**Six-axis arc welding robot arm**

**Who and why**
- Rental firms hire out welding cells to job shops for weeks at a time. The arm is moved often, set up in a hurry and run by people new to robots. It will be knocked, overrun and put back to work.
- Middle-priced: cost matters, but a dead hire costs more.

**Work**
- Payload 6 kg at the tool flange, torch and crash protection included, with its centre up to 100 mm out from the flange and 50 mm off its axis
- Reach 1,393 mm from the base axis to the wrist centre
- Repeatability ±0.1 mm
- Speed at least 130°/s on the first three axes, 300°/s on the fourth and fifth, 450°/s on the last
- At least 300° of turn at the base

**Fits**
- Four M16 anchors on a 300 mm square; the foot stands on a 400 mm square plinth, and only the cable side may overhang
- Tool flange ISO 9409-1-40-4-M6
- Our existing cabinet: 200 V servo drives, 24 V brakes, cables ending in 24B (power) and 16B (signal) hoods
- 350 A MIG torch with a 45° neck and 38 mm grip, kept electrically apart from the arm

**Hard use**
- Mass at most 175 kg, lifted by a two-leg sling
- After a full-speed overrun of any of the first three axes, a cheap part is changed and work goes on
- A torch collision stops the arm
- Position survives power-off; zeroing needs no measuring equipment
- A damaged wrist end is exchanged on site with hand tools
- Weld spatter and grinding dust
- ISO 10218-1

**Making**
- 400 a year
- We have turning, milling, grinding, sheet-metal, welding and assembly shops. Suppliers offer moulding, forging, extrusion, all common casting methods, gear cutting, printing, heat treatment and coating.

**Design reasoning**

**What 6 kg at full stretch asks**

I split the reach into a 160 mm shoulder offset, a 575 mm lower arm and a forearm of 645 mm carried 130 mm above the elbow axis: 160 + 575 + √(130² + 645²) = 1,393 mm.

The worst static case is the arm stretched level. I estimate 18 kg for the lower arm, 16 kg for the elbow and 10.5 kg for forearm and wrist. About J2 that gives 9.81 × (18 × 0.29 + 16 × 0.625 + 10.5 × 1.075 + 6 × 1.435) = 345 Nm. About J3 it is near 110 Nm. J5 carries 6 × 9.81 × 0.22 = 13 Nm, plus about 2 Nm for the wrist itself. J4 sees the same 15 Nm with the wrist bent, and J6 sees 3 Nm.

J1 lifts nothing but swings about 46 kg·m². A peak of 680 Nm brings that to 150°/s in 2.62 × 46 / 680 = 0.18 s.

**Drives that survive knocks**

Strain wave units would save weight on every axis, but their thin teeth can jump under a blow. I use cycloidal reducers on J1 to J3 and keep strain wave units for the wrist, where mass costs most.

J2 gets a 1.5 kW motor and 121:1. The motor gives 4.78 × 121 × 0.8 = 463 Nm, so the reducer's 412 Nm is the limit, against 345. J3 gets 750 W and 121:1, limited by its reducer to 167 Nm. J4 has 200 W and 80:1, 33 Nm. J5 has 100 W and 80:1, 16.5 Nm, which is the thinnest margin in the arm. J6 has 100 W and 50:1, 7 Nm. The reducers' own output bearings carry all six axes, with a ball bearing helping at J4's nose and another opposite J5's reducer. Their moment ratings must be confirmed with the supplier.

A parallel linkage could put the J3 motor down at the shoulder. It would lighten the elbow, but it adds pivots that wear and limits how far the arm folds. J2 has torque to spare, so the motor sits at the elbow.

**Ten lines through a turning base**

A harness looped outside the base would sweep the plinth and be the first thing torn off. I take it up the J1 axis. That needs a hollow reducer, so the motor stands 89 mm off axis and drives through a 19:70 gear pair, 119.9:1 in all. A steel tube with a 44 mm bore keeps grease from the cables. The lines run free for 0.96 m and bear 180° of twist a metre, which covers ±170°.

J4's motor sits on the forearm's axis, direct and without a belt, but it blocks the middle. The wrist leads could cross outside the neck, in the spatter. Instead they form a coil of 4.4 turns at 38 mm radius round a hollow shaft and enter it by a window. Half a turn either way takes the coil between 34.3 and 43.2 mm. It almost fills its acetal guide, so it must be formed accurately.

For J5 and J6 I considered motors behind the elbow with nested shafts. Two 0.66 kg motors in the forearm cost J3 only 0.66 × 9.81 × (0.40 + 0.475) = 5.7 Nm, and two belts are simpler. J6 passes through mitre gears on the J5 axis, so tilting J5 turns J6 by 1° in 50; the controller corrects it.

**A stiff arm and cast bodies**

The lower arm is a single-sided box in A356-T6, so both reducers bolt to one side. An open channel under a cover would be easier to cast. A closed section about 150 × 54 mm with 8 mm walls twists roughly 0.4 mrad under 100 Nm; the same walls left open would twist about a hundred times more. So the box is closed, with three small core windows, and the sheet cover carries nothing. In iron the casting would weigh 2.6 times as much.

Six M14 screws hold the arm at J2. At 130 Nm each clamps about 46 kN, so friction would hold 6 × 46 kN × 0.15 × 0.045 m = 1.9 kNm against a peak of 1,029 Nm. But each 21 mm head bears on only 170 mm² round its 15 mm hole. That is 271 MPa on A356-T6, which yields near 200, so the heads would sink in and the clamping fade. Hardened washers in wider counterbores must be added before release; they are not in the model. The part of an overrun's shock that passes through J2's reducer must also be added to that peak.

At 400 a year, sand patterns pay and die-casting tools do not. Weldments would need stress relief and much fitting. The base is grey iron, where mass loads no motor, and the turret ductile iron, which takes the stops' blows. Elbow, forearm and wrist body are aluminium. Pattern-formed walls get 1.1° of draft, cores form the rooms, and seats and lands are machined. Covers are laser-cut sheet, except the forearm's two, which are cast. Cartridges and the small shafts are turned, and the shafts' seal tracks and bearing journals are ground. The coil guide alone earns a mould: it is deep, slippery and 1.6 mm thick.

**An overrun costs a buffer**

J2 meets solid polyurethane buffers on the turret, and J3 meets smaller ones on the arm. I estimate 190 J for J2, stopped in 10 to 12.5 mm with a peak near 52 kN. The turret deck is 15 mm thick under the rear buffer for that reason. That buffer stands 173 mm from J2's axis, so the shock also puts 52 × 0.173 = 9 kNm through the J1 reducer for an instant. A hollow unit of this size usually allows about 3.5 kNm for a moment, so its bearing may be damaged. Before release, crush tubes that fold at a steady 15 kN must replace J2's buffers: they take up 190 J in 13 mm and pass on 15 × 0.173 = 2.6 kNm. Their length, and the J2 travel it costs, must be worked out. The front one must also keep the arm off J1's stop pin. With J1 near zero the arm ends its forward travel about 8 mm from the pin's sleeve, 240 mm along the arm from J2. The buffer meets the arm at 113 mm, so 10 mm of stroke there moves it 10 × 240 / 113 = 21 mm at the pin.

J1 ends on a soft steel pin, 18 mm thick, that bends. Its full yield moment is 18³/6 × 355 = 345 Nm, or 10 kN at the lug's lower edge, 34 mm up. Taking up 167 J needs 17 mm at that force, and less as the steel hardens.

The torch hangs on a bought collision sensor that opens the stop circuit. A 15 mm laminate adapter parts it from the flange and keeps welding current out of the bearings. The clamp is bored for the 38 mm grip.

**Building it and getting back in**

The turret is built on the J1 reducer and lowered into the base. The base is then turned over once for the output screws, cable tube and harness, before any arm is on it. J2's drive and the lower arm follow, then the bench-built elbow and forearm. Then come the slack loops, split glands, earth wires and covers, and last the sensor and torch.

The forearm's eight M6 screws are driven from the front, so a damaged wrist end comes off and leaves J4's drive alone. The J1 motor lifts out under the turret's top cover. Three lithium cells keep the encoders' turn count and are changed through a hatch. Each axis is zeroed with gauge pins in reamed holes.

**Against the brief**

- **Payload:** met on motor and reducer torque, with 15 of 16.5 Nm used at J5. Bearing moments are to be confirmed.
- **Reach:** met, 1,393 mm.
- **Speed:** met by ratio, at 150, 160, 170, 340, 340 and 520°/s. The fastest motors, J4's and J5's, turn at 340/6 × 80 = 4,533 rpm, under their 5,000.
- **Base turn:** met, 340°.
- **Repeatability:** to be tested.
- **Mass:** 157 kg expected, to be weighed. Two M8 swivel lifting rings take the sling, each rated for at least 175 / (2 × cos 45°) = 124 kg at any angle; the folded pose that hangs level is to be found on the first machine. Plain M8 eyebolts would carry about 190 kg at 45° only if their rings were shimmed to lie in line with the sling, and shims go astray on an arm moved this often.
- **Flange, cabinet plugs, torch grip:** met in size, with four M6 on a 40 mm circle round a 25 mm pilot, 24B and 16B housings, and a 38 mm clamp. The contact layout and encoder signals have yet to be matched to the cabinet's.
- **Foot:** met. The anchors fit and the foot is 360 mm across its pads. The boss of J1's stop pin stands 30° round J1, toward the hatch, and reaches 191 mm forward; straight ahead it would reach 210 mm and overhang the plinth's edge by 10 mm. Turned 30° the other way, the pin would be struck by the torch's nozzle as J2 swings the arm down with J1 and J4 as drawn. Other angles of J1 and J4 bring the nozzle over the pin on either side, so the controller must keep the torch clear of it. The lug stands 30° round as well. There it is beside the rear box, so it hangs from a foot of its own on the turret, and J1's zeroing hole lies on the other side of that box.
- **Torch kept electrically apart:** provided by the laminate adapter, to be tested.
- **Overruns:** missed on J2 by that estimate, since the shock overloads the J1 reducer, and the arm can strike J1's stop pin; to be tested on J1 and J3.
- **Collision stop, kept position, pin zeroing:** provided, to be tested.
- **Wrist exchange:** provided, to be timed.
- **Spatter and dust:** to be tested.
- **ISO 10218-1:** to be assessed.
- **400 a year:** the processes suit it; capacity is to be confirmed.
- **Cost:** not costed.

Some weak spots stay open. J4 has no hard stop, so a wrong zero could overwind the coil; a stop that still allows the full turn must be added before release. The J1 grease gallery leaves 5.75 mm of iron beneath it, whose strength under J2's shock is to be worked out. Heavy places in the turret and gear case may hold shrinkage, so first castings get cut open.

J2's crush tubes are not yet in the model: it still has the polyurethane buffers.

design.py (build123d, millimetres) builds the pieces and their assembly, and ends with product, the parts list, where each made piece names the folder of its shop programs. Its other words: bodies: what moves as one, the first standing still; joins: how the copies of a body hold; joints: a tree, each at 0 in the pose drawn; couples: gears, screws, belts and cables; cables: drawn only; order: each copy with the way it comes from, and how far; show: about six seconds of the product at work; stands: false if it is held, hung or bolted down; mounted: what a wall, door or bench holds; yearly: how many are made in a year; spec: the ratings, loads, sizes and flows of such a product; drives: what moves each axis; tools: tool points with their payload. Part 1 of 4:

FILE: design.py
"""Six-axis arc welding robot: 6 kg payload, 1393 mm reach to the wrist centre, with collision sensor and MIG torch."""

import math
from functools import cache
from typing import NamedTuple

from build123d import *


CUT, KEEP = Mode.SUBTRACT, Mode.INTERSECT
FRONT, BACK, FAR, NEAR, UP, DOWN = (1, 0, 0), (-1, 0, 0), (0, 1, 0), (0, -1, 0), (0, 0, 1), (0, 0, -1)
CENTRE = ((0, 0),)
INSERT_D, INSERT_LENGTH = 6, 8  # slotted brass thread insert M4, for the laminate
PITCH = {3: 0.5, 4: 0.7, 5: 0.8, 6: 1, 8: 1.25, 10: 1.5, 12: 1.5, 14: 2, 16: 1.5}  # M12 and M16 are fine threads
CLEARANCE = {3: 3.4, 4: 4.5, 5: 5.5, 6: 6.6, 8: 9, 10: 11, 14: 15}
HEAD = {3: 5.5, 4: 7, 5: 8.5, 6: 10, 8: 13, 10: 16, 14: 21}  # ISO 4762
HEX_KEY = {3: 2.5, 4: 3, 5: 4, 6: 5, 8: 6, 10: 8, 14: 12}
COUNTERBORE = {3: 6, 4: 8, 5: 10, 6: 11, 8: 15, 10: 18, 14: 24}
FIT, PRESS, LEAD = 0.04, 0.01, 0.5  # off a spigot, interference of a bearing ring (all have C3 play), lead-in chamfer
DRAFT, CORE_DRAFT = 1.1, 0.5  # of cast walls that a pattern forms, and of deep ones that a core box forms


def facing(origin, way):
    """A plane that looks along way."""
    return Plane(origin, x_dir=(0, way[0], 0) if abs(way[0]) == 1 else FRONT, z_dir=way)


def radial(radius, angle, z):
    """A plane that touches an upright drum."""
    return Plane((Rot(0, 0, angle) * facing((radius, 0, z), FRONT).location))


def polar(radius, angle):
    return radius * math.cos(math.radians(angle)), radius * math.sin(math.radians(angle))


def ring(d, count, start=0.0):
    return tuple(polar(d / 2, start + k * 360 / count) for k in range(count))


def grid(width, height, x=0.0, y=0.0):
    return tuple((x + i * width / 2, y + j * height / 2) for i, j in ((-1, -1), (1, -1), (1, 1), (-1, 1)))


def both_sides(half):
    """Corners of the right half, followed by their mirror images."""
    return [*half, *((-c[0], *c[1:]) for c in reversed(half) if c[0])]


def oblong(x0, x1, y0, y1, r):
    return [(x0, y0, r), (x1, y0, r), (x1, y1, r), (x0, y1, r)]


class Holes(NamedTuple):
    """Like holes in a face. kind: drill, ream or tap; sink: a counterbore's diameter and depth."""
    face: Plane
    spots: tuple
    d: float
    depth: float
    kind: str = "drill"
    through: bool = True
    sink: tuple = ()

    @property
    def core(self):
        return round(self.d - PITCH[self.d] + 0.01, 1) if self.kind == "tap" else self.d

    @property
    def drilled(self):
        return self.depth + (2.5 * PITCH[self.d] if self.kind == "tap" else self.kind == "ream") * (not self.through)

    def places(self, lift=0.0):
        return [self.face.location * Pos(x, y, lift) for x, y in self.spots]

    def seen_from(self, place):
        return self._replace(face=Plane(place.inverse() * self.face.location))


class Bolts(NamedTuple):
    """Like screws. The thread begins at face; grip is what lies between it and the heads."""
    face: Plane
    spots: tuple
    size: int
    length: float
    grip: float
    washer: float = 0  # thickness of a captive one

    def tapped(self, through=0.0):
        depth = through or math.ceil(self.length - self.grip - self.washer + 1.6 * PITCH[self.size])
        return Holes(self.face, self.spots, self.size, depth, "tap", bool(through))

    def for_inserts(self):
        return self.tapped()._replace(d=INSERT_D, depth=INSERT_LENGTH + 0.5)

    def clear(self, sunk=0.0, across=0.0):
        sink = (across or COUNTERBORE[self.size], sunk) if sunk else ()
        return Holes(self.face.offset(self.grip + sunk), self.spots, CLEARANCE[self.size], self.grip + sunk, sink=sink)

    def places(self):
        return self.tapped().places(self.grip)


class Pins(NamedTuple):
    """Like dowels, pressed by sunk into the piece behind face, and sliding in the piece before it."""
    face: Plane
    spots: tuple
    d: int
    length: int
    sunk: float

    def seats(self, through=0.0):
        return Holes(self.face, self.spots, self.d, through or self.sunk + 0.5, "ream", bool(through))

    def mates(self, through=0.0):
        face = Plane(self.face.origin, self.face.x_dir, -self.face.z_dir)
        return Holes(face, tuple((x, -y) for x, y in self.spots), self.d, through or self.length - self.sunk + 1, "ream", bool(through))


class Seat(NamedTuple):
    """A stepped bore: (diameter, depth) from the face inward. A depth of 0 is a spot face."""
    face: Plane
    steps: tuple
    through: bool = True
    opening: float = 0  # what is cast open in its floor
    sharp: bool = False  # no chamfer mill reaches its mouth

    @property
    def lead_ins(self):
        """A mouth is chamfered where the shoulder round it leaves room."""
        return [bool(depth) and (wider - d > 11 if before else not self.sharp) for (wider, before), (d, depth) in zip(((0, 0), *self.steps), self.steps)]


class Round(NamedTuple):
    """A turned piece: (diameter, from, to) along z, outside and inside. A fourth size is the end of a taper."""
    outer: tuple
    inner: tuple = ()


class Servo(NamedTuple):
    """AC servo motor: mounting face at z = 0, shaft along +z, plugs toward -x."""
    frame: float
    flange: float
    pilot: tuple  # diameter, height
    circle: float
    screw: int
    shaft: tuple  # diameter, length
    key: int  # width
    ends: tuple  # of stator, brake and encoder, behind the face
    cap: float  # width of the encoder
    plugs: tuple  # on stator, brake, encoder: distance behind the face, length, width, reach from the axis
    shoulder: tuple = ()  # on the shaft: diameter, z of its face


class Reducer(NamedTuple):
    """Reducer unit: the flange lies between z = 0 and its thickness, the output faces +z."""
    flange: tuple  # diameter, thickness
    rear: tuple  # pilot behind the flange: diameter, length
    nose: tuple  # pilot before it: diameter, the z where it ends
    output: tuple  # diameter, z of its face
    case_spots: tuple
    case_screw: int
    output_spots: tuple
    output_screw: int
    output_thread: float
    inside: tuple  # cycloidal: bore, length of the carrier behind z = 0; strain wave: cup, centre hole
    port: tuple = ()  # grease passage in the output face: x, y, bore of its O-ring


SHOULDER_X, SHOULDER_Z, ARM_LENGTH, ELBOW_RISE, FOREARM_LENGTH, WRIST_LENGTH = 160, 440, 575, 130, 645, 115
LEAN, ROLL, TILT, TWIST, BRACKET_TURN = 41.4, 10, 90, -42.5, 18
BASE = Location()
ARM = Pos(SHOULDER_X, 0, SHOULDER_Z) * Rot(0, -LEAN, 0)
ELBOW = ARM * Pos(0, 0, ARM_LENGTH) * Rot(0, LEAN, 0)
FORE = ELBOW * Pos(FOREARM_LENGTH, 0, ELBOW_RISE) * Rot(ROLL, 0, 0)
HAND = FORE * Pos(0, 0, -WRIST_LENGTH) * Rot(0, 0, TWIST)
TOOL = HAND * Rot(0, 0, BRACKET_TURN)


def on_j2(y, way):
    return facing((SHOULDER_X, y, SHOULDER_Z), way)


def on_j4(x, way=FRONT):
    return facing((x, 0, ELBOW_RISE), way)


def on_y(y, way):
    return facing((0, y, 0), way)


def level(z, way=UP):
    return facing((0, 0, z), way)


# ---- Bought drives: the outer sizes of their kind, with their insides undrawn
SERVO_1500 = Servo(130, 12, (110, 6), 145, 8, (22, 55), 6, (78, 130, 175), 100, ((), (102, 40, 40, 113), (160, 24, 20, 96)))
SERVO_750 = Servo(80, 8, (70, 3), 90, 5, (19, 35), 6, (93, 125, 160), 80, ((74, 26, 18, 58), (107, 22, 18, 58), (139, 26, 18, 58)))
SHORT_750 = SERVO_750._replace(shaft=(19, 25), shoulder=(25, 3.5), ends=(72, 104, 130), cap=40,
                               plugs=((55, 26, 18, 58), (88, 22, 18, 58), (117, 16, 14, 36)))
SERVO_200 = Servo(60, 7, (50, 3), 70, 4, (14, 30), 5, (48, 74, 96), 60, ((), (61, 20, 18, 41), (85, 16, 18, 38)))
SERVO_100 = Servo(40, 6, (30, 2.5), 46, 3, (8, 25), 2, (48, 74, 95), 40, ((), (61, 18, 16, 29), (83, 14, 16, 29)))
KEY_HEIGHT, KEY = {2: 0.8, 5: 2, 6: 2.5}, (2, 8)  # DIN 6885: height above the shaft by width; width and length in the wrist
RV_50C = Reducer((222, 20), (182, 14), (182, 38), (150, 44), ring(208, 8, 22.5), 8, ring(120, 9), 10, 18, (66, 16), (0, 0, 98))
RV_40E = Reducer((190, 24), (160, 20), (160, 32), (135, 38), ring(175, 16, 11.25), 8,
                 (*grid(56, 78), (0, -40), (0, 40)), 14, 24, (41, 38), (-48, 0, 16))
RV_20E = Reducer((145, 20), (124, 18), (122, 24), (105, 30), ring(133, 16, 11.25), 6,
                 (*grid(42, 58), (0, -32), (0, 32)), 10, 20, (33, 35), (30, 0, 16))
WAVE_20 = Reducer((93, 10), (67, 5), (72, 38), (58, 40), ring(82, 8, 22.5), 5, ring(32, 6), 6, 10, (52, 14))
WAVE_17 = Reducer((79, 8), (48, 2), (63, 26), (50, 28), ring(71, 8), 4, ring(27, 6), 5, 8, (44, 10))  # short build, with no input bearing
WAVE_14 = Reducer((73, 8), (56, 4), (56, 33), (48, 35), ring(65, 8, 22.5), 4, ring(38, 8, 22.5), 3, 7, (36, 11))
O_RING, O_GROOVE, O_RING_AT = 2, (2.8, 1.6), 7  # cord; groove width, depth; distance from the flange
J1_SEAL, J2_SEAL, J3_SEAL, WRIST_SEAL = (50, 65, 8), (40, 55, 8), (32, 45, 7), (12, 19, 5)  # DIN 3760: shaft, bore, width
B_6813, B_6012, B_6810, B_698, B_685 = (65, 85, 10), (60, 95, 18), (50, 65, 7), (8, 19, 6), (5, 11, 5)
PLUG_D, PLUG_LENGTH = 12, 8  # DIN 906
# The buffers are solid polyurethane on a studded plate, and are struck over their whole top. J2 stops from full speed
# (190 J with its rotor and the fall of the arm) in 10 to 12.5 mm, J3 (50 J) in 8 mm; the buffer is then replaced.
BIG_BUFFER, SMALL_BUFFER, BUFFER_PLATE, BUFFER_STUD = (40, 32, 22, 8), (28, 21, 17, 6), 2, 10  # foot, top, height, stud
SLEEVE_D, TRUNKS_D, J2_CABLES_D, LEADS_D, GROMMET_HOLE = 28, 24, 17, 14, 25  # across the harness and its branches
GLAND_FLANGE, GLAND_COLLAR, GLAND_HOLE, GLAND_SPOTS, SQUEEZE = (64, 42, 4), (40, 16), 32, ring(52, 2), 0.5
SADDLE_WIDTH, SADDLE_STRIP, SADDLE_FEET = 14, 1.5, 15  # the last is the screws' pitch less the bore
SADDLE_PAD, LEAD_SADDLE_PAD = oblong(-29, 29, -10, 10, 3), oblong(-21, 21, -9, 9, 3)

# ---- Base
DRUM_R, DRUM_WALL, BASE_TOP, DRUM_FOOT_R = 172, 9, 183, 174
FOOT_HALF, FOOT_THICK, FOOT_PAD, FOOT_PAD_HALF, FOOT_RELIEF = 172, 25, 180, 88, (76, 7)
ANCHOR_PITCH, DOWEL_PITCH = 300, 240
BOX_HALF, BOX_FLOOR, BOX_EAVE, BOX_CROWN, BOX_BACK, PANEL_LEAN = 122, 8, 126, 141, -326.5, 12
BOX_ROOM = both_sides([(106, 0), (106, 34, 5), (115, 43, 5), (114, 94, 5), (106, 103, 5), (106, 121, 5), (0, 137, 300)])
SHELF, SHELF_BOSS, J1_OUTPUT_Z = (40, 58), (168, 35, 58), 55
SHELF_RIB, SHELF_RIBS, SHELF_RIB_THICK = [(80, 41), (80, 35), (88, 35), (148, 14), (166, 14), (166, 41)], range(-120, 121, 60), 14
BASE_WINDOWS = [oblong(-50, 50, 20, 38, 6), oblong(-52, -16, 66, 92, 10)]
LEDGE_R, LEDGE_TOP, SILL = 150, 16, (-196, 19)  # seats of the bottom cover and the floor plate
HATCH_R, HATCH_HALF_ANGLE, HATCH_Z, HATCH_WINDOW = 171.5, 22, (32, 140), oblong(-52, 52, 65, 128, 8)
INDEX_FACE, INDEX_HALF, INDEX_HEIGHT = radial(DRUM_R + 2, 225, 0), 19, 13
SHEET, PLATE, ANGLE_THICK, PANEL_THICK = 1.5, 2, 3, 4  # the last two hold one diameter of their threads
PANEL = Plane((BOX_BACK, 0, BOX_FLOOR), x_dir=NEAR, z_dir=Vector(BACK).rotate(Axis.Y, PANEL_LEAN))
PANEL_OUT, PANEL_EAVE, PANEL_CROWN = PANEL.offset(PANEL_THICK), 120, 135.5
POWER_AT, SIGNAL_AT, USER_AT, AIR_AT = (-30, 88), (-30, 37), (78, 88), (78, 37)
HAN_24B, HAN_16B, HAN_WIDTH, HAN_HEIGHT, HAN_ROWS = 130, 103, 43, 28, 32  # screw pitch of the bulkhead housings
SOCKET_D, SOCKET_FLANGE, SOCKET_PITCH, AIR_THREAD, INSERT_DEPTH = 24, 34, 26, 16, 16
ZERO_R, ZERO_ANGLE, ZERO_Z = 194, 206, 140
ZERO_AT = polar(ZERO_R, ZERO_ANGLE)
ZERO_CAP_PLACE = Pos(*ZERO_AT, ZERO_Z)
ZERO_CAP = Round(((39, 0, 5),))
# The turret's lug meets a sleeved pin at 172.7 degrees. From full speed (167 J) the pin bends 14 mm at 12 kN, and is then replaced
STOP_R, STOP_ANGLE, STOP_D, STOP_BOSS_Z = 188, -30, 18, (82, 126)  # turned so that the boss stays over the plinth, and clear of the torch as J2 swings with J1 and J4 as drawn
STOP_BOSS, STOP_PLACE = [(164, -38), (210, -24, 14), (210, 24, 14), (164, 38)], Rot(0, 0, STOP_ANGLE) * Pos(STOP_R, 0, STOP_BOSS_Z[1])
STOP_PIN, STOP_SLEEVE = Round(((STOP_D - FIT, -42, 0), (24, 0, 3), (STOP_D, 3, 56))), (STOP_D - 0.4, 26, 3, 56)
STOP_SCREW = Holes(radial(STOP_BOSS[1][0], STOP_ANGLE, 104), CENTRE, 6, 14, "tap")
PANEL_BOLTS = Bolts(PANEL, grid(228, 89, 0, 61.5), 5, 14, PANEL_THICK, 1)
FLOOR_BOLTS = Bolts(level(BOX_FLOOR, DOWN), (*grid(77, 228, -277.5), (-190, -114), (-190, 114)), 5, 10, PLATE)
BOTTOM_BOLTS = Bolts(FLOOR_BOLTS.face, ring(2 * LEDGE_R + 10, 6, 30), 4, 8, SHEET)
HOUSING_BOLTS = Bolts(PANEL_OUT, (*grid(HAN_24B, HAN_ROWS, *POWER_AT), *grid(HAN_16B, HAN_ROWS, *SIGNAL_AT)), 4, 8, 4)
SOCKET_BOLTS = Bolts(PANEL_OUT, grid(SOCKET_PITCH, SOCKET_PITCH, *USER_AT), 3, 6, 3)
HATCH_SPOTS = grid(40, 96, 270, sum(HATCH_Z) / 2)  # angle, height
HATCH_BOLTS = [Bolts(radial(HATCH_R, angle, z), CENTRE, 3, 8, SHEET) for angle, z in HATCH_SPOTS]
ZERO_BOLTS = Bolts(Plane(ZERO_CAP_PLACE), ring(26, 2, 90), 3, 8, 2)
J1_OUTPUT_BOLTS = Bolts(level(J1_OUTPUT_Z, DOWN), RV_50C.output_spots, 10, 35, J1_OUTPUT_Z - SHELF_BOSS[1])
TUBE_BOLTS = Bolts(level(SHELF_BOSS[1], DOWN), ring(63, 3), 4, 12, 4)
BATTERY_FACE, BATTERY_BRACKET = facing((0, -124, SHELF[1]), NEAR), (52, 69, 22)  # half width, height, foot
HOLDER_AT, HOLDER, CELL_PITCH, CELL = (-23, 38), (50, 58, 17), 15.5, (14.3, 50.3)
HOLDER_PLACE, CELL_HEIGHT = BATTERY_FACE.location * Pos(*HOLDER_AT), 14.5
EARTH_BOSS = 22  # masked at painting, so that its face and thread stay bare
EARTH_BOLT = Bolts(facing((-180, 10, 84), BACK), CENTRE, 5, 10, 1, 1)
ENTRY_FACE, ENTRY_FRAME = Plane((-184, 0, 29), x_dir=NEAR, z_dir=BACK), oblong(-66, 66, -9, 19, 3)
ENTRY_BOLTS = Bolts(ENTRY_FACE, ((-59, 5), (59, 5)), 5, 25, 14)
# Each line of the harness: diameter, y in the base's clamp, x and y in the J1 tube
LINES = {"air": (6, -45, 7, -10.5), "signal trunk": (10, -34, 0, -15), "user": (7, -23, -7.5, -10.5), "power trunk": (14, -10, 0, -3),
         "earth": (4, 2, 9, -5.5), "J1 encoder": (6, 9, -13, 6), "J1 brake": (5, 17, -7, 7), "J1 power": (7, 25, -9, 13),
         "J2 power": (11, 36, 3, 13), "J2 encoder": (6, 47, 11, 10)}
BOARD_AT, BOARD, SPACER = (28, 38), (42, 56, 1.6), (6, 5)
BATTERY_BOLTS = Bolts(level(SHELF[1]), ((-30, -138), (30, -138)), 4, 10, ANGLE_THICK)
HOLDER_BOLTS = Bolts(BATTERY_FACE, tuple((HOLDER_AT[0] + k * CELL_PITCH, HOLDER_AT[1]) for k in (-1, 1)), 3, 5, 1.5)
BOARD_SPOTS, CELL_SOCKETS, ENCODER_SOCKET = grid(33, 47), ((-12, 13), (0, 13), (12, 13)), (0, -18)
BOARD_BOLTS = Bolts(Plane(BATTERY_FACE.location * Pos(*BOARD_AT)), BOARD_SPOTS, 3, 10, SPACER[1] + BOARD[2])
BASE_SEATS = [Seat(level(SHELF_BOSS[1], DOWN), ((SHELF_BOSS[0] + 2, 0), (J1_SEAL[0] + 2 * O_GROOVE[1], O_GROOVE[0]), (J1_SEAL[0], J1_OUTPUT_BOLTS.grip))),
              Seat(level(SHELF_BOSS[2]), ((RV_50C.output[0], SHELF_BOSS[2] - J1_OUTPUT_Z),), False)]
ANCHOR_HOLES = Holes(level(FOOT_THICK), grid(ANCHOR_PITCH, ANCHOR_PITCH), 18, FOOT_THICK, sink=(32, 2))
DOWEL_HOLES = Holes(level(FOOT_THICK), grid(DOWEL_PITCH, ANCHOR_PITCH), 10, FOOT_THICK, "ream")
SHELF_DRAINS = Holes(level(SHELF[1]), ring(270, 4, 45), 7, SHELF[1] - SHELF[0])
# J1's grease goes in over the centre gear, down through the reducer, and out by a gallery over the shelf's widest rib
J1_DRAIN_R, J1_DRAIN_ANGLE, J1_DRAIN_Z, J1_DRAIN_RIB = 42, 60, 46, 22
J1_DRAIN = Holes(radial(DRUM_FOOT_R, J1_DRAIN_ANGLE, J1_DRAIN_Z), CENTRE, PLUG_D, 12, "tap", False)
J1_DRAIN_WAYS = [Holes(J1_DRAIN.face, CENTRE, J1_DRAIN.core, DRUM_FOOT_R - J1_DRAIN_R, through=False),
                 Holes(level(J1_OUTPUT_Z), (polar(J1_DRAIN_R, J1_DRAIN_ANGLE),), 8, J1_OUTPUT_Z - J1_DRAIN_Z, through=False)]
BASE_HOLES = [SHELF_DRAINS, ANCHOR_HOLES, DOWEL_HOLES, J1_OUTPUT_BOLTS.clear(), TUBE_BOLTS.tapped(), FLOOR_BOLTS.tapped(),
              PANEL_BOLTS.tapped(), ZERO_BOLTS.tapped(), BATTERY_BOLTS.tapped(), EARTH_BOLT.tapped(), ENTRY_BOLTS.tapped(), *J1_DRAIN_WAYS, J1_DRAIN,
              Holes(Plane(STOP_PLACE), CENTRE, STOP_D, STOP_BOSS_Z[1] - STOP_BOSS_Z[0], "ream"), STOP_SCREW,
              BOTTOM_BOLTS.tapped(LEDGE_TOP - BOX_FLOOR),
              *(bolts.tapped(DRUM_WALL + 1 if z > SHELF[1] else 0) for bolts, (_, z) in zip(HATCH_BOLTS, HATCH_SPOTS)),
              Holes(Plane(ZERO_CAP_PLACE), CENTRE, 8, 10, "ream", False),
              Holes(INDEX_FACE, ((-8, 178), (8, 178)), 3, 6, through=False),
              *(Holes(radial(DRUM_R, angle, 169), CENTRE, 8, DRUM_WALL, "tap") for angle in (115, 145, 215, 245))]

# ---- J1 drive
J1_CASE_Z = J1_OUTPUT_Z + RV_50C.output[1]
# Both gears are hobbed to size in tempered steel and nitrided, so no quench moves their teeth. At peak torque the flanks bear 490 MPa.
MODULE, WHEEL_TEETH, PINION_TEETH, BACKLASH, GEAR_Z, GEAR_FACE = 2, 70, 19, 0.045, 125, 12  # the backlash comes off each gear
J1_OFFSET = MODULE * (WHEEL_TEETH + PINION_TEETH) / 2
CENTRE_SLEEVE = Round(((RV_50C.inside[0] - 0.1, -40, -8.9), (110, -8.9, 0), (66 - 2 * FIT, 0, 2.5)), ((54, -40, 2.5),))
TURRET_Z, WELL_FLOOR, WELL_HUB_R, WELL_R, WELL_FLANGE, WELL_PILOT = 185, (139, 150), 118, (136, 143), (160, 14), (284, 4)
SEAL_BOSS = (92, 160)
J1_REDUCER = level(J1_CASE_Z, DOWN).location
J1_MOTOR = facing((-J1_OFFSET, 0, WELL_FLOOR[1]), DOWN).location * Rot(0, 0, 90)  # lifts out through the top opening
J1_ROTOR = J1_MOTOR * Rot(0, 0, 90)
CABLE_TUBE = Round(((72, -4, 0), (J1_SEAL[0] - FIT, 0, 125), (J1_SEAL[0] - FIT, 125, 130, 46.4)), ((52, -4, 0, 44), (44, 0, 130)))  # DIN 3760 lead-in
TUBE_BUSH = [(20, -18), (22.05, -18), (22.05, 0), (26, 0), (26, 2), (20, 2, 1.9)]
CENTRE_GEAR = Round(((MODULE * (WHEEL_TEETH + 2), 0, GEAR_FACE), (70, GEAR_FACE, 14), (B_6813[0] + PRESS, 14, 24)),
                    ((66, 0, 3), (54, 3, 24)))
PINION_FOOT, PINION_END = SHORT_750.shoulder[1], SHORT_750.shaft[1] + 1  # it stands past the shaft's end, so that the screw clamps it on the shoulder
PINION = Round(((31, PINION_FOOT, 12), (MODULE * (PINION_TEETH + 2), 12, PINION_END)), ((SHORT_750.shaft[0], PINION_FOOT, PINION_END),))
END_WASHER = (5.5, 28, 4)  # GB/T 892
J1_INPUT_BOLT = Bolts(Plane(J1_ROTOR).offset(SHORT_750.shaft[1]), CENTRE, 5, 16, PINION_END + END_WASHER[2] - SHORT_750.shaft[1])
J1_CASE_BOLTS = Bolts(Plane(J1_REDUCER), RV_50C.case_spots, 8, 45, RV_50C.flange[1])
GEAR_BOLTS = Bolts(level(GEAR_Z), ring(98, 6), 5, 12, 6)
SLEEVE_HOLES = GEAR_BOLTS.tapped(8.9).seen_from(Pos(0, 0, GEAR_Z))
J1_MOTOR_BOLTS = Bolts(facing(J1_MOTOR.position, UP), ring(SERVO_750.circle, 4, 45), 5, 16, SERVO_750.flange)
J1_SADDLE_BOLTS = Bolts(Plane(Rot(0, 0, 48) * Pos(60, 0, SEAL_BOSS[1] + 1)), ring(LEADS_D + SADDLE_FEET, 2), 4, 8, SADDLE_STRIP)
WELL_BOLTS = Bolts(level(TURRET_Z, DOWN), ring(303, 12, 15), 8, 25, WELL_FLANGE[1])
TURRET_PINS = Pins(level(TURRET_Z), ring(303, 12)[3:4], 8, 20, 11)
WELL_SEATS = [Seat(Plane(J1_REDUCER), ((2 * WELL_HUB_R + 2, 0), (RV_50C.rear[0], 18), (150, 40), (B_6813[1] - 2 * PRESS, 50.3), (78, 51), (56, 53))),
              Seat(level(SEAL_BOSS[1]), ((J1_SEAL[1], J1_SEAL[2]),), False),
              Seat(J1_MOTOR_BOLTS.face, ((SERVO_750.pilot[0], 4), (46, 37)), False)]
J1_FILL = Holes(level(WELL_FLOOR[1]), ((40, -48),), PLUG_D, WELL_FLOOR[1] - WELL_FLOOR[0], "tap")
WELL_CLAMP_HOLES = Holes(level(WELL_FLOOR[1]), ring(208, 4, 45), 9, WELL_FLOOR[1] - J1_CASE_Z)  # they hold it while it is bored
WELL_HOLES = [WELL_BOLTS.clear(), WELL_CLAMP_HOLES, J1_CASE_BOLTS.tapped(), J1_MOTOR_BOLTS.tapped(J1_FILL.depth), J1_FILL, J1_SADDLE_BOLTS.tapped(),
              TURRET_PINS.seats(WELL_FLANGE[1])]

# ---- Turret
DECK, LOW_DECK, TURRET_FLOOR, TURRET_WALL, TURRET_BACK, TURRET_SIDE, TURRET_STEP = 320, 265, 205, 7, -202, -198, -141
SLOPE_FOOT, SLOPE_TOP = (-121, LOW_DECK, 8), (-88, DECK, 20)
SIDE_BOX = [(0, 0), polar(DRUM_R, 246), (-6, -194), (-6, TURRET_SIDE), (103, TURRET_SIDE), (103, TURRET_STEP),
            (109, TURRET_STEP), polar(DRUM_R, 325)]
REAR_BOX = [(TURRET_BACK, -49), (-163, -56, 6), (-150, -76), (-150, 76), (-163, 56, 6), (TURRET_BACK, 49)]
TURRET_PROFILE = [(-210, TURRET_Z), (180, TURRET_Z), (180, 208), (143, 208), (93, DECK, 4), SLOPE_TOP, SLOPE_FOOT, (-210, LOW_DECK)]
NEAR_SLOPE = [(51, 330), (127, 247), (190, 247), (190, 330)]
FAR_SLOPE = [(10, 330), (10, DECK), (48, DECK, 55), (143, 208), (190, 208), (190, 330)]
TURRET_ROOM_PLAN = [(0, 0), (-66, -150), (0, -186), (95, -186), (95, -134), (130, -95)]
TURRET_ROOM = [(-170, TURRET_FLOOR), (135, TURRET_FLOOR), (46, 313, 42), (-84, 313, 13), (-117, 258, 12), (-170, 258)]
COLUMN = [(80, TURRET_Z - 3), (179, TURRET_Z - 3), (262, 397), (85, 397), (80, 320)]
COLUMN_Y, COLUMN_SLOPE = (-45, 88), [(35, 560), (35, 445), (100, 358), (100, 560)]
COLUMN_ROOM = [(40, TURRET_FLOOR), (175, TURRET_FLOOR, 8), (224, 328, 8), (88, 328, 5), (88, 313), (40, 313)]
GUSSET, GUSSET_Y = [(8, DECK - 5), (90, DECK - 5), (90, 378), (74, 378), (38, 352, 120)], (82, 95)
COLUMN_BLEND, EDGE_BLEND, INDEX_TAB = 5, 3, oblong(-8, 8, -131, -112, 2)
SHOULDER_R, SHOULDER_RING, J2_CASE_Y, J2_MOTOR_Y, J2_ROOM = 110, (248, -58, -44), -38, 35, (190, -12, 10)
TOP_OPENING = [(-140, -42, 8), (-119, -63, 8), (56, -63, 10), (56, 63, 10), (-119, 63, 8), (-140, 42, 8)]
TOP_COVER = [(-158, -56, 8), (-133, -83, 14), (67, -83, 12), (67, 78, 12), (8, 78), (3, 83), (-133, 83, 14), (-158, 56, 8)]
REAR_FACE, SIDE_FACE = facing((TURRET_BACK, 0, 0), BACK), on_y(TURRET_SIDE, NEAR)
REAR_COVER, REAR_OPENING = oblong(-49, 49, TURRET_Z, LOW_DECK, 3), oblong(-35, 35, TURRET_FLOOR, 252, 8)
SIDE_COVER = [(-6, TURRET_Z, 3), (103, TURRET_Z, 3), (103, 273, 3), (60, DECK, 3), (-6, DECK, 3)]
SIDE_OPENING = [(11, TURRET_FLOOR, 8), (86, TURRET_FLOOR, 8), (86, 258, 8), (50, 302, 8), (11, 302, 8)]
NEAR_EYE, FAR_EYE, EYE_Z = (-56, -185), (-59, 131), 323
EYE_LUG, EYE_LUG_Z = [(-70, -150), (-70, -199, 13), (-42, -199, 13), (-8, -192), (-8, -150)], 286
ZERO_LUG, ZERO_LUG_TOP = [(167, -22), (ZERO_R + 15, -14, 13), (ZERO_R + 15, 14, 13), (167, 22)], 209
STOP_LUG, STOP_LUG_Z = oblong(-196, -177, -11, 11, 1), 160
EYE_BOSS, BUFFER_BOSS = [(0, 0), (14, 0), (19, -4), (0, -4)], [(0, 0), (21, 0), (27, -5), (0, -5)]
J2_BAY, SHOULDER_PAD_FACE = 184, Plane(on_j2(12, FAR).location * Rot(0, 0, 155) * facing((SHOULDER_R + 4, 0, 0), FRONT).location * Rot(0, 0, 90))
DECK_BUFFER = facing((-13, -118, 324), UP)
BUFFER_DECK_Z = DECK - 15  # the deck is thicker under that buffer, and thins toward the top cover
BUFFER_DECK = [(TURRET_SIDE, DECK), (TURRET_SIDE, BUFFER_DECK_Z), (-102, BUFFER_DECK_Z, 20), (-80, DECK - TURRET_WALL)]
FRONT_BUFFER = Plane((104, -98, 290), x_dir=FAR, z_dir=Vector(FRONT).rotate(Axis.Y, -24))
ARM_WAY, ARM_WAY_Y = [(140, 212), (149, TURRET_Z), (190, TURRET_Z), (190, 212)], -76  # room for the front buffer's stroke
TURRET_GLANDS = [Bolts(Plane((x, COLUMN_Y[1], 286), x_dir=UP, z_dir=FAR), GLAND_SPOTS, 5, 10, GLAND_FLANGE[2]) for x in (182, 136)]
SADDLE_FACE = facing((SHOULDER_X, 22, SHOULDER_Z + SHOULDER_R + 2), UP)
TOP_BOLTS = [Bolts(level(DECK), grid(80, 147, -26, -2.5), 5, 10, PLATE, 1), Bolts(level(LOW_DECK), ((-149, -50), (-149, 50)), 5, 10, PLATE, 1)]
REAR_BOLTS = Bolts(REAR_FACE, grid(86, 68, 0, 225), 5, 10, PLATE, 1)
SIDE_BOLTS = Bolts(SIDE_FACE, ((1, 193), (97, 193), (97, 264), (54, 312), (1, 312)), 5, 10, PLATE, 1)
TURRET_BUFFER_STUDS = [Bolts(face, CENTRE, BIG_BUFFER[3], BUFFER_STUD, 0) for face in (DECK_BUFFER, FRONT_BUFFER)]
SADDLE_BOLTS = Bolts(SADDLE_FACE, ring(SLEEVE_D + SADDLE_FEET, 2), 4, 8, SADDLE_STRIP)
J2_REDUCER, J2_MOTOR = on_j2(J2_CASE_Y, NEAR).location, on_j2(J2_MOTOR_Y, NEAR).location
J2_CASE_BOLTS = Bolts(Plane(J2_REDUCER), RV_40E.case_spots, 8, 40, RV_40E.flange[1])
J2_MOTOR_BOLTS = Bolts(on_j2(J2_MOTOR_Y, FAR), ring(SERVO_1500.circle, 4, 45), 8, 25, SERVO_1500.flange)
J2_INPUT_BOLT = Bolts(Plane(J2_MOTOR).offset(SERVO_1500.shaft[1]), CENTRE, 6, 50, 38)
TURRET_SEATS = [Seat(level(TURRET_Z, DOWN), ((2 * WELL_FLANGE[0] + 4, 0), (WELL_PILOT[0], WELL_PILOT[1] + 1)), False, 2 * WELL_R[0]),
                Seat(on_j2(SHOULDER_RING[1], NEAR), ((192, J2_CASE_Y - SHOULDER_RING[1]), (RV_40E.rear[0], J2_ROOM[1] - SHOULDER_RING[1]))),
                Seat(J2_MOTOR_BOLTS.face, ((172, 0), (SERVO_1500.pilot[0], 7), (J2_SEAL[1], 20), (44, J2_MOTOR_Y - J2_ROOM[2])))]
DOWEL_SLOT, DOWEL_SLOT_DEPTH = (TURRET_PINS.d, 147, 156), 10  # width, from, to: the pilot centres the turret, and the dowel only clocks it
EYE_HOLES = Holes(level(EYE_Z), (NEAR_EYE, FAR_EYE), 8, 16, "tap", False)
# Each axis is zeroed with a gauge pin through two reamed holes, which are in line when the arm is upright, the forearm level and the wrist straight.
ZERO_PIN, WRIST_ZERO_PIN, J2_RING_R, J2_ZERO_ANGLE = 5, 4, 116, 93
DOG_RING_J2 = Holes(on_j2(SHOULDER_RING[1], NEAR), tuple(polar(J2_RING_R, a) for a in range(-27, 206, 12) if a != J2_ZERO_ANGLE), 5, SHOULDER_RING[2] - SHOULDER_RING[1])
J2_ZERO = DOG_RING_J2._replace(spots=(polar(J2_RING_R, J2_ZERO_ANGLE),), d=ZERO_PIN, kind="ream")
J2_PLUGS = Holes(J2_MOTOR_BOLTS.face, ring(154, 2, 90), PLUG_D, J2_MOTOR_Y - J2_ROOM[2], "tap")
TURRET_HOLES = [WELL_BOLTS.tapped(), J2_CASE_BOLTS.tapped(), J2_ZERO, J2_MOTOR_BOLTS.tapped(), J2_PLUGS, DOG_RING_J2, EYE_HOLES,
                Holes(level(ZERO_LUG_TOP), (ZERO_AT,), 12, ZERO_LUG_TOP - TURRET_Z, "ream"),
                REAR_BOLTS.tapped(), SIDE_BOLTS.tapped(), SADDLE_BOLTS.tapped(),
                *(bolts.tapped(TURRET_WALL) for bolts in (*TOP_BOLTS, *TURRET_GLANDS)), *(stud.tapped() for stud in TURRET_BUFFER_STUDS)]

# ---- Lower arm: z runs from J2 to J3; depths are measured toward the near side
ARM_R, ARM_INNER, ARM_FLOOR, ARM_WALL, ARM_PARTING, ZERO_BOSS = (93, 77), 85, 102, 8, 93, 15
# The near side is a shallow vault between two bevelled flanks, which meet it in creases beside the cover. A flat heel falls toward J2.
ARM_CROWN, ARM_CROWN_R, ARM_TAPER = 168, 350, 4  # of the cover's seat: depth over J2, radius, and fall toward J3 in degrees
ARM_VAULT = Pos(0, -ARM_CROWN, 0) * Rot(-ARM_TAPER, 0, 0) * Pos(0, ARM_CROWN_R, 0)
ARM_FLANKS = [(40, 64, 161, 21), (300, 51.5, 144.7, 27), (660, 47, 120.3, 30)]  # z, half width and depth of the crease, slope in degrees
ARM_HEEL, ARM_RAMP = (128, 13), (124, 7.5)  # depth over J2 and over J3, and the rise toward the middle in degrees
ARM_EDGE_R, RECESS_CORNER_R = 4, 3
# Each recess is a keyhole with a sloping wall and a wide bevel. Floor, knee and mouth have a depth and a rise as above, a radius,
# the shift of their centre toward the middle, and the half width and distance of the end wall.
J2_RECESS = [(ARM_FLOOR, 0, 67, 0, 48, 112), (122, 13, 76, 0, 53, 117), (131.5, 13, 87, 0, 59, 120)]
J3_RECESS = [(ARM_FLOOR, 0, 53.5, 0, 38, 81), (113, 8.5, 57, 2, 40.5, 84), (127.5, 8.5, 72, 5, 50, 87)]
RECESS_THROAT = 22  # degrees past the hub, where the round turns into the throat
ARM_NOTCH, ARM_NOTCH_FLOOR = (52, 10), facing((0, 6 - ARM_FLOOR, 498.5), NEAR)
ARM_BUTTON = [(0, 0), (14, 0), (13.8, 4, 1.5), (0, 4)]
# The arm is a closed box that carries its twist itself; the cover only shuts three core windows
ARM_ROOM = both_sides([(63, 128, 14), (71, 80, 5), (82.5, 80, 5), (72, 458, 6), (50, 470, 6), (48, 482, 4)])
ARM_WEB, ARM_WEB_Z = (12, 50, ARM_R[0]), (178, 162)  # thickness, from, to; rear, front: behind the places that strike the J2 buffers
ARM_WINDOWS = [oblong(-half, half, z - half, z + half, r) for z, half, r in ((205, 24, 20), (298, 30, 12), (390, 24, 20))]
ARM_COVER, ARM_COVER_SCALLOP = both_sides([(55.5, 128), (55.5, 134), (48, 300, 3000), (44, 490)]), (170, 561)  # the last is a diameter and its z
ARM_COVER_SPOTS, ARM_COVER_GAP = both_sides([(7.8, 161), (6.8, 298), (6.3, 459)]), 1.2  # angle on the vault, z; the cover lies flush in its seat
ARM_HUBS = [(0, 150, 72), (ARM_LENGTH, 118, 78)]  # z, diameter, depth of the face
J3_CASE_Y, J3_MOTOR_Y = -52, 16
J2_OUTPUT_BOLTS = Bolts(on_y(J2_CASE_Y - RV_40E.output[1], NEAR), RV_40E.output_spots, 14, 35, 16)
J3_OUTPUT_BOLTS = Bolts(facing((0, J3_CASE_Y - RV_20E.output[1], ARM_LENGTH), NEAR), RV_20E.output_spots, 10, 30, 14)
ARM_COVER_BOLTS = [Bolts(Plane(ARM_VAULT * radial(ARM_CROWN_R, 270 + angle, z).location), CENTRE, 5, 10, SHEET, 1) for angle, z in ARM_COVER_SPOTS]
# The front buffer stands on a wide foot that leans toward the elbow; the rear one is sunk in a notch.
BUFFER_FOOT, BUFFER_NOTCH, BUFFER_NOTCH_Y = (32, 50), (42, 6), -108  # width, length; length, corner radius; floor
ARM_BUFFER_STUDS = [Bolts(Plane((x, -ARM_PARTING, z), x_dir=FAR, z_dir=Vector(FRONT).rotate(Axis.Y, -angle)), CENTRE, SMALL_BUFFER[3], BUFFER_STUD, 0)
                    for x, z, angle in ((83, 500, 7), (-70, 488, 180))]
ARM_GLAND_Z = (205, 390)
ARM_GLANDS = [Bolts(facing((0, -ARM_INNER, z), FAR), GLAND_SPOTS, 5, 12, GLAND_FLANGE[2]) for z in ARM_GLAND_Z]
ARM_EARTH_FACE, ARM_EARTH_PAD = facing((19, -104, 298), NEAR), (18, -21, 21)
ARM_EARTH_BOLTS = [EARTH_BOLT._replace(face=Plane(ARM_EARTH_FACE.location * Rot(0, 0, angle) * Pos(-12, 0))) for angle in (90, 270)]
DOG_R, J3_ZERO_ANGLE = 84, 293
ARM_ZEROS = [Holes(facing((x, -62, axis + z), FAR), CENTRE, ZERO_PIN, 10, "ream", False)
             for axis, (x, z) in ((0, J2_ZERO.spots[0]), (ARM_LENGTH, polar(DOG_R, J3_ZERO_ANGLE)))]
ARM_SEATS = [Seat(facing((0, -face, z), FAR), ((unit.output[0], 4),), False) for (z, _, face), unit in zip(ARM_HUBS, (RV_40E, RV_20E))]
ARM_PLUGS = [Holes(on_y(-ARM_FLOOR, NEAR), (spot,), PLUG_D, ARM_FLOOR + bolts.face.origin.Y, "tap")
             for spot, bolts in ((RV_40E.port[:2], J2_OUTPUT_BOLTS), ((RV_20E.port[0], ARM_LENGTH), J3_OUTPUT_BOLTS))]
ARM_CLAMP_HOLES = Holes(on_y(-ARM_INNER, FAR), tuple(both_sides([(32, -137), (24, -472)])), 9, ARM_CROWN - ARM_INNER - ARM_WALL)  # hold it while it is milled
ARM_POST = 18  # round each of them
ARM_HOLES = [*(bolts.clear(ARM_FLOOR + bolts.face.origin.Y - bolts.grip) for bolts in (J2_OUTPUT_BOLTS, J3_OUTPUT_BOLTS)), *ARM_PLUGS, *ARM_ZEROS, ARM_CLAMP_HOLES,
             *(bolts.tapped(ARM_WALL) for bolts in (*ARM_GLANDS, *ARM_COVER_BOLTS)), *(bolts.tapped() for bolts in (*ARM_BUFFER_STUDS, *ARM_EARTH_BOLTS))]

# ---- Elbow: its origin lies on J3
ELBOW_R, ELBOW_PLATE, ELBOW_BODY, ELBOW_SIDE, ELBOW_TOP, ELBOW_FRONT = 92, (-59, -51), (83, -16), -165.5, 206, 121
J3_BOSSES = [(140, -3), (116, J3_MOTOR_Y)]
CONE_BACK, NOSE_X, NOSE_LENGTH, MOTOR_BAY_R = -16, 150, 52, 62
CONE = [(0, CONE_BACK), (72, CONE_BACK, 3), (80, 18, 20), (70.5, NOSE_X), (0, NOSE_X)]
ELBOW_BOX = [(-ELBOW_R, 115, 6), (-66, 105, 60), (-26, 96, 40), (12, 102, 40), (52, 88, 30), (ELBOW_FRONT, 96, 22),
             (ELBOW_FRONT, ELBOW_TOP, 35), (-ELBOW_R, ELBOW_TOP, 24)]
ELBOW_ROOM = [(-86, 122, 4), (-26, 105, 30), (12, 111, 30), (52, 104, 20), (115, 107, 16), (115, 198, 29), (-86, 198, 18)]  # with a thick floor over the front buffer
J4_ROOM, J4_POCKET, J4_WINDOW = (124, 32, 134), 100, oblong(36, 112, 108, 172, 10)
ELBOW_PADS, ELBOW_PAD, PAD_TOP = ((-47, -31), (51, -29)), (50, 30), 214
REAR_PAD_FACE, REAR_PAD = facing((-98, -34.5, 15), BACK), oblong(-18.3, 18.3, -9, 9, 2)
ELBOW_LID = [(-67, ELBOW_SIDE + SHEET), (53, ELBOW_SIDE + SHEET), (53, -114, 3), (13, -114, 2), (13, -55, 3), (-67, -55, 3)]
ELBOW_FLAP = [*ELBOW_BOX[:-2], *((x, z - SHEET, r) for x, z, r in ELBOW_BOX[-2:])]
ELBOW_OPENING = oblong(-50, -8, -150, -76, 8)
STRIKE_FACE = Plane((80, -ARM_PARTING, 94.5), x_dir=FAR, z_dir=Vector(DOWN).rotate(Axis.Y, -3))  # meets the front buffer squarely
STRIKE_DISH = [(0, 0), (16, 0, 2), (22, 8), (0, 8)]
AIR_OUTLET = Holes(facing((-ELBOW_R - 2, -110, 147), BACK), CENTRE, AIR_THREAD, 16, "tap")
ELBOW_GLAND = Bolts(facing((ELBOW_FRONT, -106, 139), FRONT), GLAND_SPOTS, 5, 10, GLAND_FLANGE[2])
ELBOW_GROMMET = facing((-48, ELBOW_PLATE[1], 134), FAR)
ELBOW_SADDLE_BOLTS = SADDLE_BOLTS._replace(face=Plane(Rot(0, 45, 0) * facing((87, -22, 0), FRONT).location))
ELBOW_BOSS_Y = -69  # of the bosses in the cable box
LEAD_SADDLE_BOLTS = J1_SADDLE_BOLTS._replace(face=Plane((2, ELBOW_BOSS_Y, 174), x_dir=UP, z_dir=NEAR))
ELBOW_EARTH_BOLTS = [EARTH_BOLT._replace(face=Plane((x, ELBOW_BOSS_Y, z), x_dir=way, z_dir=NEAR)) for x, z, way in ((84, 185, UP), (-21, 120, DOWN))]
USER_OUTLET, USER_BOSS = Holes(facing((ELBOW_FRONT + 1, -77, 167), FRONT), CENTRE, 16, 10, "tap"), 23
USER_OUTLET_NUT, USER_OUTLET_NOSE, USER_OUTLET_THREAD = (18, 3), (14, 11), 9  # M12 socket, IEC 61076-2-101
JUNCTION_FACE, JUNCTION = facing((-48, ELBOW_PLATE[0] - 3, 176), NEAR), (28, 32, 84)
J4_MOTOR_X, J4_WEB_X, J4_CASE_X = -10, 2, 10
J4_OUTPUT_X, J4_SHAFT_LENGTH = J4_CASE_X + WAVE_20.output[1], 141
J3_REDUCER, J3_MOTOR = on_y(J3_CASE_Y, NEAR).location, on_y(J3_MOTOR_Y, NEAR).location
J4_REDUCER, J4_MOTOR = on_j4(J4_CASE_X).location, on_j4(J4_MOTOR_X).location * Rot(0, 0, 90)
J4_SHAFT_PLACE, NOSE_PLACE = on_j4(J4_OUTPUT_X).location * Rot(0, 0, ROLL), on_j4(NOSE_X).location
LIMIT_DOG = Round(((18, 0, 18),), ((4.5, 0, 6), (10, 6, 18)))  # trips an optional zone switch, which is not fitted
MOTOR_FLANGE = Round(((WAVE_20.flange[0], 0, J4_WEB_X - J4_MOTOR_X), (WAVE_20.rear[0] - FIT, J4_WEB_X - J4_MOTOR_X, 14.5)), ((SERVO_200.pilot[0], 0, 14.5),))
MOTOR_FLANGE_SINK = (5.5, 9.4)  # depth and diameter of the narrow counterbores beside its rim
NECK_FLANGE, NECK_SPIGOT, NECK_CIRCLE, SHAFT_FLANGE = (120, 14), (64, 3), 108, 8
J4_SHAFT = Round(((WAVE_20.inside[1] - FIT, -3, 0), (56, 0, 101), (B_6012[0] + PRESS, 101, 120), (67, 120, J4_SHAFT_LENGTH - SHAFT_FLANGE),
                  (NECK_FLANGE[0], J4_SHAFT_LENGTH - SHAFT_FLANGE, J4_SHAFT_LENGTH)), ((44, 8, 137), (NECK_SPIGOT[0], 137, J4_SHAFT_LENGTH)))
SHAFT_WINDOW, WINDOW_GUARD = (26, 60, 96), 1.5  # width, from, to
# The wrist's coil winds up on a slippery sleeve, and unwinds into a guide that sits on the reducer's nose and is keyed by a rib
COIL_SLEEVE = (J4_SHAFT.outer[1][0] - 0.1, J4_SHAFT.outer[1][0] + 1, 1, 56)
GUIDE_SEAT, GUIDE_MOUTH, GUIDE_X, GUIDE_WALL, GUIDE_DRAFT = WAVE_20.nose[0] + 0.3, 101.7, (20.6, 36, 145.9), 1.6, 0.6  # the collar's end leaves room for its gates' scars
GUIDE_RIB, GUIDE_RIB_X = oblong(-4, 4, -64, -48, 1), (28, 42)
GUIDE_SLOTS = [(191, oblong(42, 56, -21, 21, 1), 68), (270, oblong(46, 56, -4.5, 4.5, 1), 44)]  # for the coil's tail and the rib: angle, plan, x of the end
SHUT_OFF = 3.5  # lean of the slots' sides
CLIP_Z, CLIP_WIDTH, CLIP_TAB, CLIP_FLAT = 77, 12, 14, (27, 70, 99)  # the tab runs from the loop to the screw; the flat's height, from, to
CLIP_BOLT = Bolts(Plane((CLIP_FLAT[0], 0, CLIP_Z + CLIP_TAB), x_dir=UP, z_dir=FRONT), CENTRE, 4, 8, 2 * SADDLE_STRIP)
NOSE = Round(((102 - 2 * FIT, -4, 0), (141, 0, NOSE_LENGTH, 132)), ((B_6012[1] + FIT / 2, -4, 24), (124, 24, NOSE_LENGTH)))
DOG_FACE = on_y(ELBOW_PLATE[0], NEAR)
J3_ZERO = Holes(DOG_FACE, (polar(DOG_R, J3_ZERO_ANGLE),), ZERO_PIN, 45, "ream")

J4_ZERO_X = J4_OUTPUT_X + J4_SHAFT_LENGTH - SHAFT_FLANGE / 2
DOG_BOLTS = Bolts(DOG_FACE, (polar(DOG_R, 128), polar(DOG_R, 173)), 4, 12, LIMIT_DOG.inner[0][2])
J3_CASE_BOLTS = Bolts(Plane(J3_REDUCER), RV_20E.case_spots, 6, 35, RV_20E.flange[1])
J3_MOTOR_BOLTS = Bolts(on_y(J3_MOTOR_Y, FAR), J1_MOTOR_BOLTS.spots, 5, 20, SERVO_750.flange)
J3_INPUT_BOLT = Bolts(Plane(J3_MOTOR).offset(SERVO_750.shaft[1]), CENTRE, 5, 50, 40)
J4_CASE_BOLTS = Bolts(on_j4(J4_CASE_X, BACK), WAVE_20.case_spots, 5, 25, 14.5)  # into the unit's steel flange
J4_MOTOR_BOLTS = Bolts(on_j4(J4_MOTOR_X, BACK), ring(SERVO_200.circle, 4, 45), 4, 14, SERVO_200.flange)
J4_INPUT_BOLT = Bolts(Plane(J4_MOTOR).offset(SERVO_200.shaft[1]), CENTRE, 4, 10, 2)
J4_OUTPUT_BOLTS = Bolts(Plane(J4_SHAFT_PLACE), WAVE_20.output_spots, 6, 16, J4_SHAFT.inner[0][1])
NOSE_BOLTS, NOSE_PINS = Bolts(Plane(NOSE_PLACE), ring(113, 6), 5, 30, 18), Pins(Plane(NOSE_PLACE), ring(113, 1, 90), 5, 14, 8)
ELBOW_COVER_BOLTS = [Bolts(level(ELBOW_TOP), ((-59, -65), (2, -65), (2, -124), (43, -144), (-59, -144)), 5, 10, SHEET, 1),
                     Bolts(on_y(ELBOW_SIDE, NEAR), ((-65, 113), (82, 100)), 5, 10, SHEET, 1)]
JUNCTION_BOLTS = Bolts(JUNCTION_FACE, ring(44, 2), 4, 10, 4)
ELBOW_SEATS = [Seat(DOG_FACE, ((146, J3_CASE_Y - ELBOW_PLATE[0]), (RV_20E.rear[0], 45)), False),
               Seat(J3_MOTOR_BOLTS.face, ((108, 0), (SERVO_750.pilot[0], 4), (J3_SEAL[1], 18), (36, 30))),
               Seat(on_j4(NOSE_X), ((144, 0), (102, NOSE_X - J4_ROOM[2]))),
               Seat(on_j4(J4_MOTOR_X, BACK), ((WAVE_20.flange[0] + 0.2, J4_WEB_X - J4_MOTOR_X), (WAVE_20.rear[0], J4_CASE_X - J4_MOTOR_X)), sharp=True)]
J4_GREASE_WAYS = [Plane((-3, 0, ELBOW_RISE), x_dir=FRONT, z_dir=Vector(UP).rotate(Axis.X, angle)) for angle in (-10, -100)]  # in and out
J3_PLUG_Y = -27
J3_GREASE_WAY = Holes(facing((-ELBOW_R, J3_PLUG_Y, 34), BACK), CENTRE, 6, 46)  # from the rear plug to the reducer
ELBOW_PLUGS = [Holes(J3_GREASE_WAY.face, CENTRE, PLUG_D, 14, "tap", False),
               Holes(facing((0, J3_PLUG_Y, -ELBOW_BODY[0]), DOWN), CENTRE, PLUG_D, 22, "tap"),
               *(Holes(way.offset(76.5), CENTRE, PLUG_D, 14, "tap", False) for way in J4_GREASE_WAYS)]
ELBOW_HOLES = [J3_CASE_BOLTS.tapped(), J3_ZERO, J3_MOTOR_BOLTS.tapped(), NOSE_BOLTS.tapped(NOSE_X - J4_ROOM[2]), NOSE_PINS.seats(),
               J4_CASE_BOLTS._replace(grip=J4_CASE_X - J4_WEB_X).clear(), *ELBOW_PLUGS, *(Holes(way.offset(60), CENTRE, 6, 14) for way in J4_GREASE_WAYS),
               Holes(DOG_FACE, tuple(polar(DOG_R, a) for a in range(128, 354, 15) if a != J3_ZERO_ANGLE), DOG_BOLTS.size, 10, "tap", False),
               ELBOW_GLAND.tapped(6), ELBOW_SADDLE_BOLTS.tapped(), LEAD_SADDLE_BOLTS.tapped(), *(bolt.tapped() for bolt in ELBOW_EARTH_BOLTS), USER_OUTLET,
               ELBOW_COVER_BOLTS[0].tapped(8), ELBOW_COVER_BOLTS[1].tapped(), JUNCTION_BOLTS.tapped(), AIR_OUTLET, J3_GREASE_WAY,
               Holes(level(PAD_TOP), tuple((x + k * 17.5, y) for x, y in ELBOW_PADS for k in (-1, 1)), 6, 10, "tap", False),
               Holes(REAR_PAD_FACE, ring(26, 2), 6, 10, "tap", False)]

# ---- Forearm and wrist: their origin is the wrist centre
NECK_X = J4_OUTPUT_X + J4_SHAFT_LENGTH - FOREARM_LENGTH
NECK_D, NECK_BORE = 72, 56
FORK_R, FORK_BACK, FORK_HALF, FORK_GAP, CHEEK_BOSS, FORK_RIM_R, BELT_POCKET = 47, -281, 59, 45, 37.5, 39.5, 51
FORK_WINDOW = [(60, -60), (60, 60), (-136, 60), (-79, 11, 6), (-79, -11, 6), (-136, -60)]
WINDOW_BEVEL = oblong(-124, -14, -49, 49, 6)
MOTOR_BAY = [(-322, -41, 40), (-124, -41, 10), (-90, -12, 6), (-90, 12, 6), (-124, 41, 10), (-322, 41, 40)]
NECK_RIB, FORK_RIB, RIB = [(-441, 33), (-382, 33), (-441, 55)], [(-368, 33), (-322, 33), (-322, 53)], 8
RIB_SECTION, RIB_EDGE_R = [(30, -5), (60, -3), (60, 3), (30, 5)], 2.5
FORK_WEB_X = -38  # centre of the web's round edge
# J5's stops are blocks on the window's slopes, each with one screw through the ear beside it
STOP_BLOCK, STOP_BLOCK_HEIGHT, STOP_BLOCK_FOOT = oblong(-5.5, 5.5, -7.5, 7.5, 2), 8, oblong(-5.5, 5.5, -18.5, 7.5, 2)
WINDOW_SLOPE = Vector(FORK_WINDOW[2]) - Vector(FORK_WINDOW[3][:2])
WRIST_BUFFER_BOLTS = [Bolts(Plane(Rot(roll, 0, 0) * Pos(FORK_WINDOW[3][0], 0, FORK_WINDOW[3][1]) * Rot(0, WINDOW_SLOPE.get_angle(Vector(BACK)), 0) * Pos(-10.5, 0)),
                            ((0, -13.5),), 3, 8, BUFFER_PLATE) for roll in (0, 180)]
J5_MOTOR_X, J6_MOTOR_X, MOTOR_SEAT, PULLEY_Y = -170, -245, 42, 56
MOTOR_PLATE, PLATE_SLOT, MOTOR_LEDGE = (50, 72, 4), 4, (62, 24, 10)
J5_MOTOR = facing((J5_MOTOR_X, -MOTOR_SEAT, 0), NEAR).location
J6_MOTOR = facing((J6_MOTOR_X, MOTOR_SEAT, 0), FAR).location
J5_CASE_Y, J6_CASE_Z, WRIST_HALF, WRIST_NECK = -52, -68, 36, 73
J5_REDUCER, J6_REDUCER = on_y(J5_CASE_Y, FAR).location, level(J6_CASE_Z, DOWN).location
COVER_ROWS, COVER_ROOM = [(0, FORK_R), (4, FORK_R - 0.3), (15, 27)], [(0, FORK_RIM_R), (11.7, 24)]  # height, radius
PULLEY_TEETH, BELT_PITCH, PULLEY_D, BELT = 22, 5, 33.87, (9, 1.6)  # HTD 5M
GROOVE_DEPTH, GROOVE_R, GROOVE_FLARE, TOOTH_TIP_R = 2.2, 1.6, 7, 0.5  # HTD 5M
PULLEY = Round(((38, 0, 1.5), (PULLEY_D, 1.5, 11.5)), ((8, 0, 9), (25, 9, 11.5)))
PULLEY_END, HUB_Y, SHAFT_END, KEY_Y = PULLEY_Y + PULLEY.outer[1][2], 58.5, 68, 63
KEY_TOP = B_698[0] / 2 + KEY_HEIGHT[KEY[0]]
PULLEY_SCREW = Holes(facing((PULLEY_D / 2 - GROOVE_DEPTH, 0, PULLEY_END - KEY_Y), FRONT), CENTRE, 3, 11, "tap")
MITRE_AXES = [on_y(0, FAR).location, level(0, DOWN).location]
MITRE_TEETH, MITRE_BACK, MITRE_HUB = 20, 20, 16  # module 1
MITRE_BLANK = [(4, 7.6), (6.3, 7.6), (9.2, 11), (MITRE_HUB / 2, 12.2), (MITRE_HUB / 2, 19.5), (5.5, 19.5), (5.5, MITRE_BACK), (4, MITRE_BACK)]
MITRE_TOOTH = both_sides([(0.3, -1), (0.73, 0), (0.95, 1.6)])
MITRE_KEYS = (14, KEY_Y)
MITRE_SCREW, WAVE_SCREW = (Holes(facing((MITRE_HUB / 2, 0, z), FRONT), CENTRE, 3, 3.3, "tap") for z in (15.5, KEY_Y))
# A spacer parts the inner rings, which are pressed on two short k5 journals. The outer rings slide, with end float between the shoulders
MITRE_BEARINGS, END_FLOAT, SMALL_JOURNAL, SMALL_SEAT = (MITRE_BACK, 43), 0.1, B_698[0] + PRESS / 2, B_698[1] + FIT / 2
SPACER_FROM, SPACER_TO = MITRE_BEARINGS[0] + B_698[2], MITRE_BEARINGS[1]
BEARING_SPACER = Round(((12, SPACER_FROM, SPACER_TO),), ((B_698[0] + 0.1, SPACER_FROM, SPACER_TO),))
CARTRIDGE = Round(((37 - FIT, MITRE_BACK, 33), (B_6810[0] + PRESS, 33, 47), (54, 47, 49), (26, 49, 55)),
                  ((SMALL_SEAT, MITRE_BACK, SPACER_FROM), (16.5, SPACER_FROM, SPACER_TO - END_FLOAT), (SMALL_SEAT, SPACER_TO - END_FLOAT, 55)))
CARTRIDGE_RING, CARTRIDGE_RING_Z = 37 - 2 * O_GROOVE[1], 29
MITRE_RELIEF = (7.7, SPACER_FROM + 1, SPACER_TO - 1)
MITRE_SHAFT = Round(((B_698[0] - PRESS, 8, MITRE_BACK), (SMALL_JOURNAL, MITRE_BACK, MITRE_RELIEF[1]), MITRE_RELIEF, (SMALL_JOURNAL, MITRE_RELIEF[2], 49),
                     (WRIST_SEAL[0], 49, 55.5), (WRIST_SEAL[0], 55.5, HUB_Y, 10.2), (B_698[0] - PRESS, HUB_Y, SHAFT_END)))
# J5's input shaft straddles the wave generator: one bearing lies in a cap on the unit, the other in the wrist body
J5_JOURNAL = (B_698[0] + 0.009, -6, 11)  # m5; the pulley slides on the end before it
J5_SHAFT = Round(((B_698[0] - PRESS, -J5_CASE_Y - SHAFT_END, J5_JOURNAL[1]), J5_JOURNAL, (9.5, J5_JOURNAL[2], 26), (6.5, 26, WAVE_17.output[1]),
                  (B_685[0] - PRESS, WAVE_17.output[1], 33)))
J5_KEYS = (-J5_CASE_Y - KEY_Y, 6)
J5_CAP = Round(((23.5, -6, -3.5), (54, -3.5, -2), (WAVE_17.flange[0], -2, 0)), ((16.5, -6, -5), (B_698[1] - PRESS / 2, -5, 0)))
